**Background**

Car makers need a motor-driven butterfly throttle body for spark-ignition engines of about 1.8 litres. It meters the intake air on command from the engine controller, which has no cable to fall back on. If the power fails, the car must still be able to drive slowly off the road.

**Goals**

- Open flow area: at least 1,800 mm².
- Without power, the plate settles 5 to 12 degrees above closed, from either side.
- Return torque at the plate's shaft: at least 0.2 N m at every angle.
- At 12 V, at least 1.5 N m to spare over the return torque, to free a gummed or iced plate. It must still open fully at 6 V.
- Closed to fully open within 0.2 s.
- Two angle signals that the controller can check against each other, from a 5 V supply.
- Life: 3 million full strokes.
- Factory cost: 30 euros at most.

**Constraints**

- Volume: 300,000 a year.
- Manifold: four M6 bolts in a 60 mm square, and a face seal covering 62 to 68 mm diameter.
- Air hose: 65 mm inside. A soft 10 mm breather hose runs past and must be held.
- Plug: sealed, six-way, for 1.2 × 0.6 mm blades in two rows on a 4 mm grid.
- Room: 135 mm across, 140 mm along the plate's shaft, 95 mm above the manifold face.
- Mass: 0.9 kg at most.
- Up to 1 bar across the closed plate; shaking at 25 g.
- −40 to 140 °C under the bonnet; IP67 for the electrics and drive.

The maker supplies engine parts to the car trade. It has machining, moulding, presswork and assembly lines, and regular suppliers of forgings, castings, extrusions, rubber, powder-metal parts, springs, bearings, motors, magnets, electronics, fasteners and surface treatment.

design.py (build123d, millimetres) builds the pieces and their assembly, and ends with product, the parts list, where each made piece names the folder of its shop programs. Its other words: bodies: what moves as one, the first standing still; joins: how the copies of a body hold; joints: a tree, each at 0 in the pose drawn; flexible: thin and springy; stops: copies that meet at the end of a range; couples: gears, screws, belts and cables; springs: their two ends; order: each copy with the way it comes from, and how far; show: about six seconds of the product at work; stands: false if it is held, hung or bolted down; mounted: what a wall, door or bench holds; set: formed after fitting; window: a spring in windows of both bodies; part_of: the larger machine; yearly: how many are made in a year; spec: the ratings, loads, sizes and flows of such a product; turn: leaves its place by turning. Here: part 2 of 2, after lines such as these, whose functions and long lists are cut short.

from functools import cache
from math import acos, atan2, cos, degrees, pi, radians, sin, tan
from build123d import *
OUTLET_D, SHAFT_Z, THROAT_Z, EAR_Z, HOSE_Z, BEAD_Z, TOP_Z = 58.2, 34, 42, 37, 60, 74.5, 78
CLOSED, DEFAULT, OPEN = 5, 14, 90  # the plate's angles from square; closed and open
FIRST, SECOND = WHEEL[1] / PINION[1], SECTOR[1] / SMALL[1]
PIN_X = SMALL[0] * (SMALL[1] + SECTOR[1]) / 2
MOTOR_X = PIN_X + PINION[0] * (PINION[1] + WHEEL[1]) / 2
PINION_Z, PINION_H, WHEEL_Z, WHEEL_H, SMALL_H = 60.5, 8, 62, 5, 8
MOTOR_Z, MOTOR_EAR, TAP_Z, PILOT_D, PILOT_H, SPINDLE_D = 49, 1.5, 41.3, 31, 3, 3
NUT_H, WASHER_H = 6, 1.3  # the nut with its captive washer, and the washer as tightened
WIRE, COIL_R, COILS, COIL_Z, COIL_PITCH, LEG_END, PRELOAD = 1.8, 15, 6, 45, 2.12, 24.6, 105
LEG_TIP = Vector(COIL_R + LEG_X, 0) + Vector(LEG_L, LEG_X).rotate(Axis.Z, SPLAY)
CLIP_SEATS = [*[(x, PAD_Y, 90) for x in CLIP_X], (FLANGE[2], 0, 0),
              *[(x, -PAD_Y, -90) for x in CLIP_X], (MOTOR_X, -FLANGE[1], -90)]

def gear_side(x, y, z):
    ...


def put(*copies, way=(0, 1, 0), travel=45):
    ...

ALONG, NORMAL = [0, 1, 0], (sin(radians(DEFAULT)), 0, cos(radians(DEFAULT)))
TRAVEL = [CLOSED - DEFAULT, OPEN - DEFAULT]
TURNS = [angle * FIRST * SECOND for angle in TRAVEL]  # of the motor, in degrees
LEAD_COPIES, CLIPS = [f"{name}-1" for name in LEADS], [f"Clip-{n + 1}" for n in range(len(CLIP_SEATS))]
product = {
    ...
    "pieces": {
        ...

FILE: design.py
        "Plate screw": {"bought": "six-lobe pan head screw ISO 14583 M3x8 with thread locker", "finish": "zinc steel", "material": "steel", "grams": 0.7, "set": True,
                        "threads": [{"male": True, "d": 3, "pitch": 0.5, "from": [0, 0, 0], "to": [0, 0, -7.4]}]},
        "Stop screw": {"bought": "ISO4026 M4x16 with locking thread sealant"},

        "Nut": {"bought": "hex nut M5 with captive conical spring washer DIN 6796, with thread locker", "finish": "zinc steel", "material": "steel", "grams": 1.9,
                "threads": [{"male": False, "d": 5, "pitch": 0.8, "from": [0, 0, WASHER_H], "to": [0, 0, NUT_H]}]},
        "Gear pin": {"bought": "hardened and ground dowel pin ISO 8734, 5 x 26", "finish": "steel", "material": "hardened steel", "grams": 4},
        "Default pin": {"bought": "ISO2338 4x22"},
        "Bearing inner ring": {"bought": "BEARING 688"},  # shielded, with C3 play for its two press fits
        "Bearing outer ring": {"bought": "BEARING 688"},
        "Wave washer": {"bought": "crest-to-crest wave spring washer for a 9 mm bore, 3.7 free, 38 N at 3.0", "finish": "stainless steel", "material": "stainless spring steel",
                        "grams": 0.5, "flexible": True},  # takes up the ball bearing's end play
        "Bush": {"bought": "oil-filled bush ISO 2795 6 x 9 x 6", "finish": "bronze", "material": "sintered bronze", "grams": 1.4},
        "Plug": {"bought": "cup plug for a 9 mm bore", "finish": "zinc steel", "material": "steel", "grams": 0.8},
        "Shaft seal": {"bought": "shaft seal 10 x 14 x 3", "finish": "black rubber", "material": "rubber FKM", "grams": 0.5},
        "Magnet": {"bought": "samarium-cobalt disc magnet 15 x 2 with two flats, magnetised across", "finish": "nickel", "material": "magnet", "grams": 3}},
    "bodies": {"frame": ["Housing-1"],
               "throttle": ["Shaft-1", "Plate-1", "Plate screw-1", "Plate screw-2", "Bearing inner ring-1", "Wave washer-1",
                            "Hub-1", "Sector gear-1", "Nut-1", "Magnet-1", "Spring bushing-2"],  # the bushing floats between gear and spring
               "idler": ["Intermediate gear-1"], "rotor": ["Motor shaft-1", "Pinion-1"]},
    "joins": [*[[copy, "Housing-1", "press"] for copy in ("Bush-1", "Plug-1", "Shaft seal-1", "Bearing outer ring-1", "Gear pin-1", "Default pin-1")],
              ["Bearing inner ring-1", "Shaft-1", "press"], ["Housing-1", "Bearing outer ring-1", "stake"], ["Pinion-1", "Motor shaft-1", "press"],
              ["Plate screw-1", "Shaft-1", "stake"], ["Plate screw-2", "Shaft-1", "stake"],
              ["Sector gear-1", "Hub-1", "overmould"], ["Magnet-1", "Sector gear-1", "glue"], ["Sector gear-1", "Magnet-1", "stake"],
              *[["Cover-1", lead, "overmould"] for lead in LEAD_COPIES], *[[lead, "Sensor board-1", "solder"] for lead in LEAD_COPIES[:4]],
              ["Sensor board-1", "Cover-1", "glue"], *[[lead, "Motor-1", "clamp"] for lead in LEAD_COPIES[4:]],
              *[[clip, "Cover-1", "snap"] for clip in CLIPS],  # each also hooks behind the housing's flange and draws the two together
              ["Hose holder-1", "Housing-1", "snap"]],
    "joints": [{"name": "motor", "type": "hinge", "on": "frame", "moves": "rotor", "at": gear_side(MOTOR_X, 0, MOTOR_Z), "axis": ALONG, "range": TURNS},
               {"name": "idler", "type": "hinge", "on": "frame", "moves": "idler", "at": gear_side(PIN_X, 0, WHEEL_Z), "axis": ALONG},
               {"name": "throttle", "type": "hinge", "on": "frame", "moves": "throttle", "at": gear_side(0, 0, 0), "axis": ALONG, "range": TRAVEL}],
    "couples": [{"follows": "idler", "drive": "motor", "ratio": -1 / FIRST, "between": ["Intermediate gear-1", "Pinion-1"]},
                {"follows": "throttle", "drive": "idler", "ratio": -1 / SECOND, "between": ["Sector gear-1", "Intermediate gear-1"]}],
    "stops": [{"joint": "throttle", "at": TRAVEL[0], "between": ["Sector gear-1", "Stop screw-1"]},  # set once for least airflow, then locked
              {"joint": "throttle", "at": TRAVEL[1], "between": ["Sector gear-1", "Housing-1"]}],
    # Opening, the lug carries the upper leg and the pin holds the lower; below the default opening they swap
    "springs": [{"copy": "Return spring-1", "from": ["frame", gear_side(LEG_TIP.Y, LEG_TIP.X, COIL_Z)],
                 "to": ["throttle", gear_side(-LEG_TIP.Y, LEG_TIP.X, COIL_Z + COILS * COIL_PITCH)], "window": True}],
    "order": [{"put": ["Housing-1"]}, put("Bush-1", way=(0, -1, 0)), put("Plug-1", way=(0, -1, 0)), put("Shaft seal-1", "Gear pin-1", "Default pin-1"),
              {"group": "shaft", "steps": [{"put": ["Shaft-1"]}, put("Bearing inner ring-1", "Bearing outer ring-1"), put("Wave washer-1", way=(0, -1, 0))]},
              put("@shaft", travel=120),
              # The shaft stands open while the plate slides into its slot, and both turn back together
              {**put("Plate-1", way=(0, 0, 1), travel=80), "turn": {"at": gear_side(0, 0, 0), "axis": ALONG, "angle": TRAVEL[1]}},
              # The plate is screwed tight against a 0.035 feeler on the far side, since heat draws the shaft toward the gears
              put("Plate screw-1", "Plate screw-2", way=NORMAL, travel=60),
              put("Spring bushing-1"), put("Return spring-1"), put("Spring bushing-2"),  # the spring is wound up as its legs go astride the pin
              {"group": "sector", "steps": [{"put": ["Hub-1"]}, put("Sector gear-1")]},  # moulded round the hub
              put("@sector"), put("Nut-1"), put("Magnet-1"), put("Stop screw-1", way=(1, 0, 0), travel=30),
              {"group": "motor", "steps": [{"put": ["Motor-1", "Motor shaft-1"]}, put("Pinion-1"), put("Motor O-ring-1", way=(0, -1, 0))]},
              put("@motor", travel=90), put("Motor screw-1", "Motor screw-2"),
              put("Intermediate gear-1"),
              {"group": "cover", "steps": [{"put": LEAD_COPIES}, put("Cover-1"),  # moulded round the leads
                                           put("Sensor board-1", way=(0, -1, 0)), put("Cover seal-1", way=(0, -1, 0))]},
              put("@cover"),
              *[put(clip, way=(-cos(radians(angle)), 0, sin(radians(angle))), travel=20) for clip, (_, _, angle) in zip(CLIPS, CLIP_SEATS)],
              put("Hose holder-1", way=(0, 0, 1), travel=25)],
    "show": [{"move": {"motor": TURNS[1]}, "seconds": 2}, {"move": {"motor": TURNS[0]}, "seconds": 2},
             {"move": {"motor": 30 * FIRST * SECOND}, "seconds": 1}, {"move": {"motor": 0}, "seconds": 1}],
    "spec": {"size": [118, 123, 85], "grams": 770, "volts": 12, "watts": 25, "ip": 67, "mates": [["Housing-1", "holes 60"]],
             "work": [{"drive": "motor", "by": "motor", "out": "throttle", "travel": OPEN - CLOSED, "newtons": 1800, "rated": 150}],
             "loads": [{"on": "Plate-1", "newtons": 255, "way": [0, 0, -1], "at": [0, 0, SHAFT_Z]}, {"joint": "throttle", "newton_metres": 2.7}],  # 1 bar; stall
             "flows": [{"of": "air", "bar": 1, "in": [0, 0, TOP_Z - 3], "out": [0, 0, 3], "open": {"motor": TURNS[1]}, "shut": {"motor": TURNS[0]},
                        "bore": 50}]},  # by area: the air passes in two half-moons beside the shaft
}
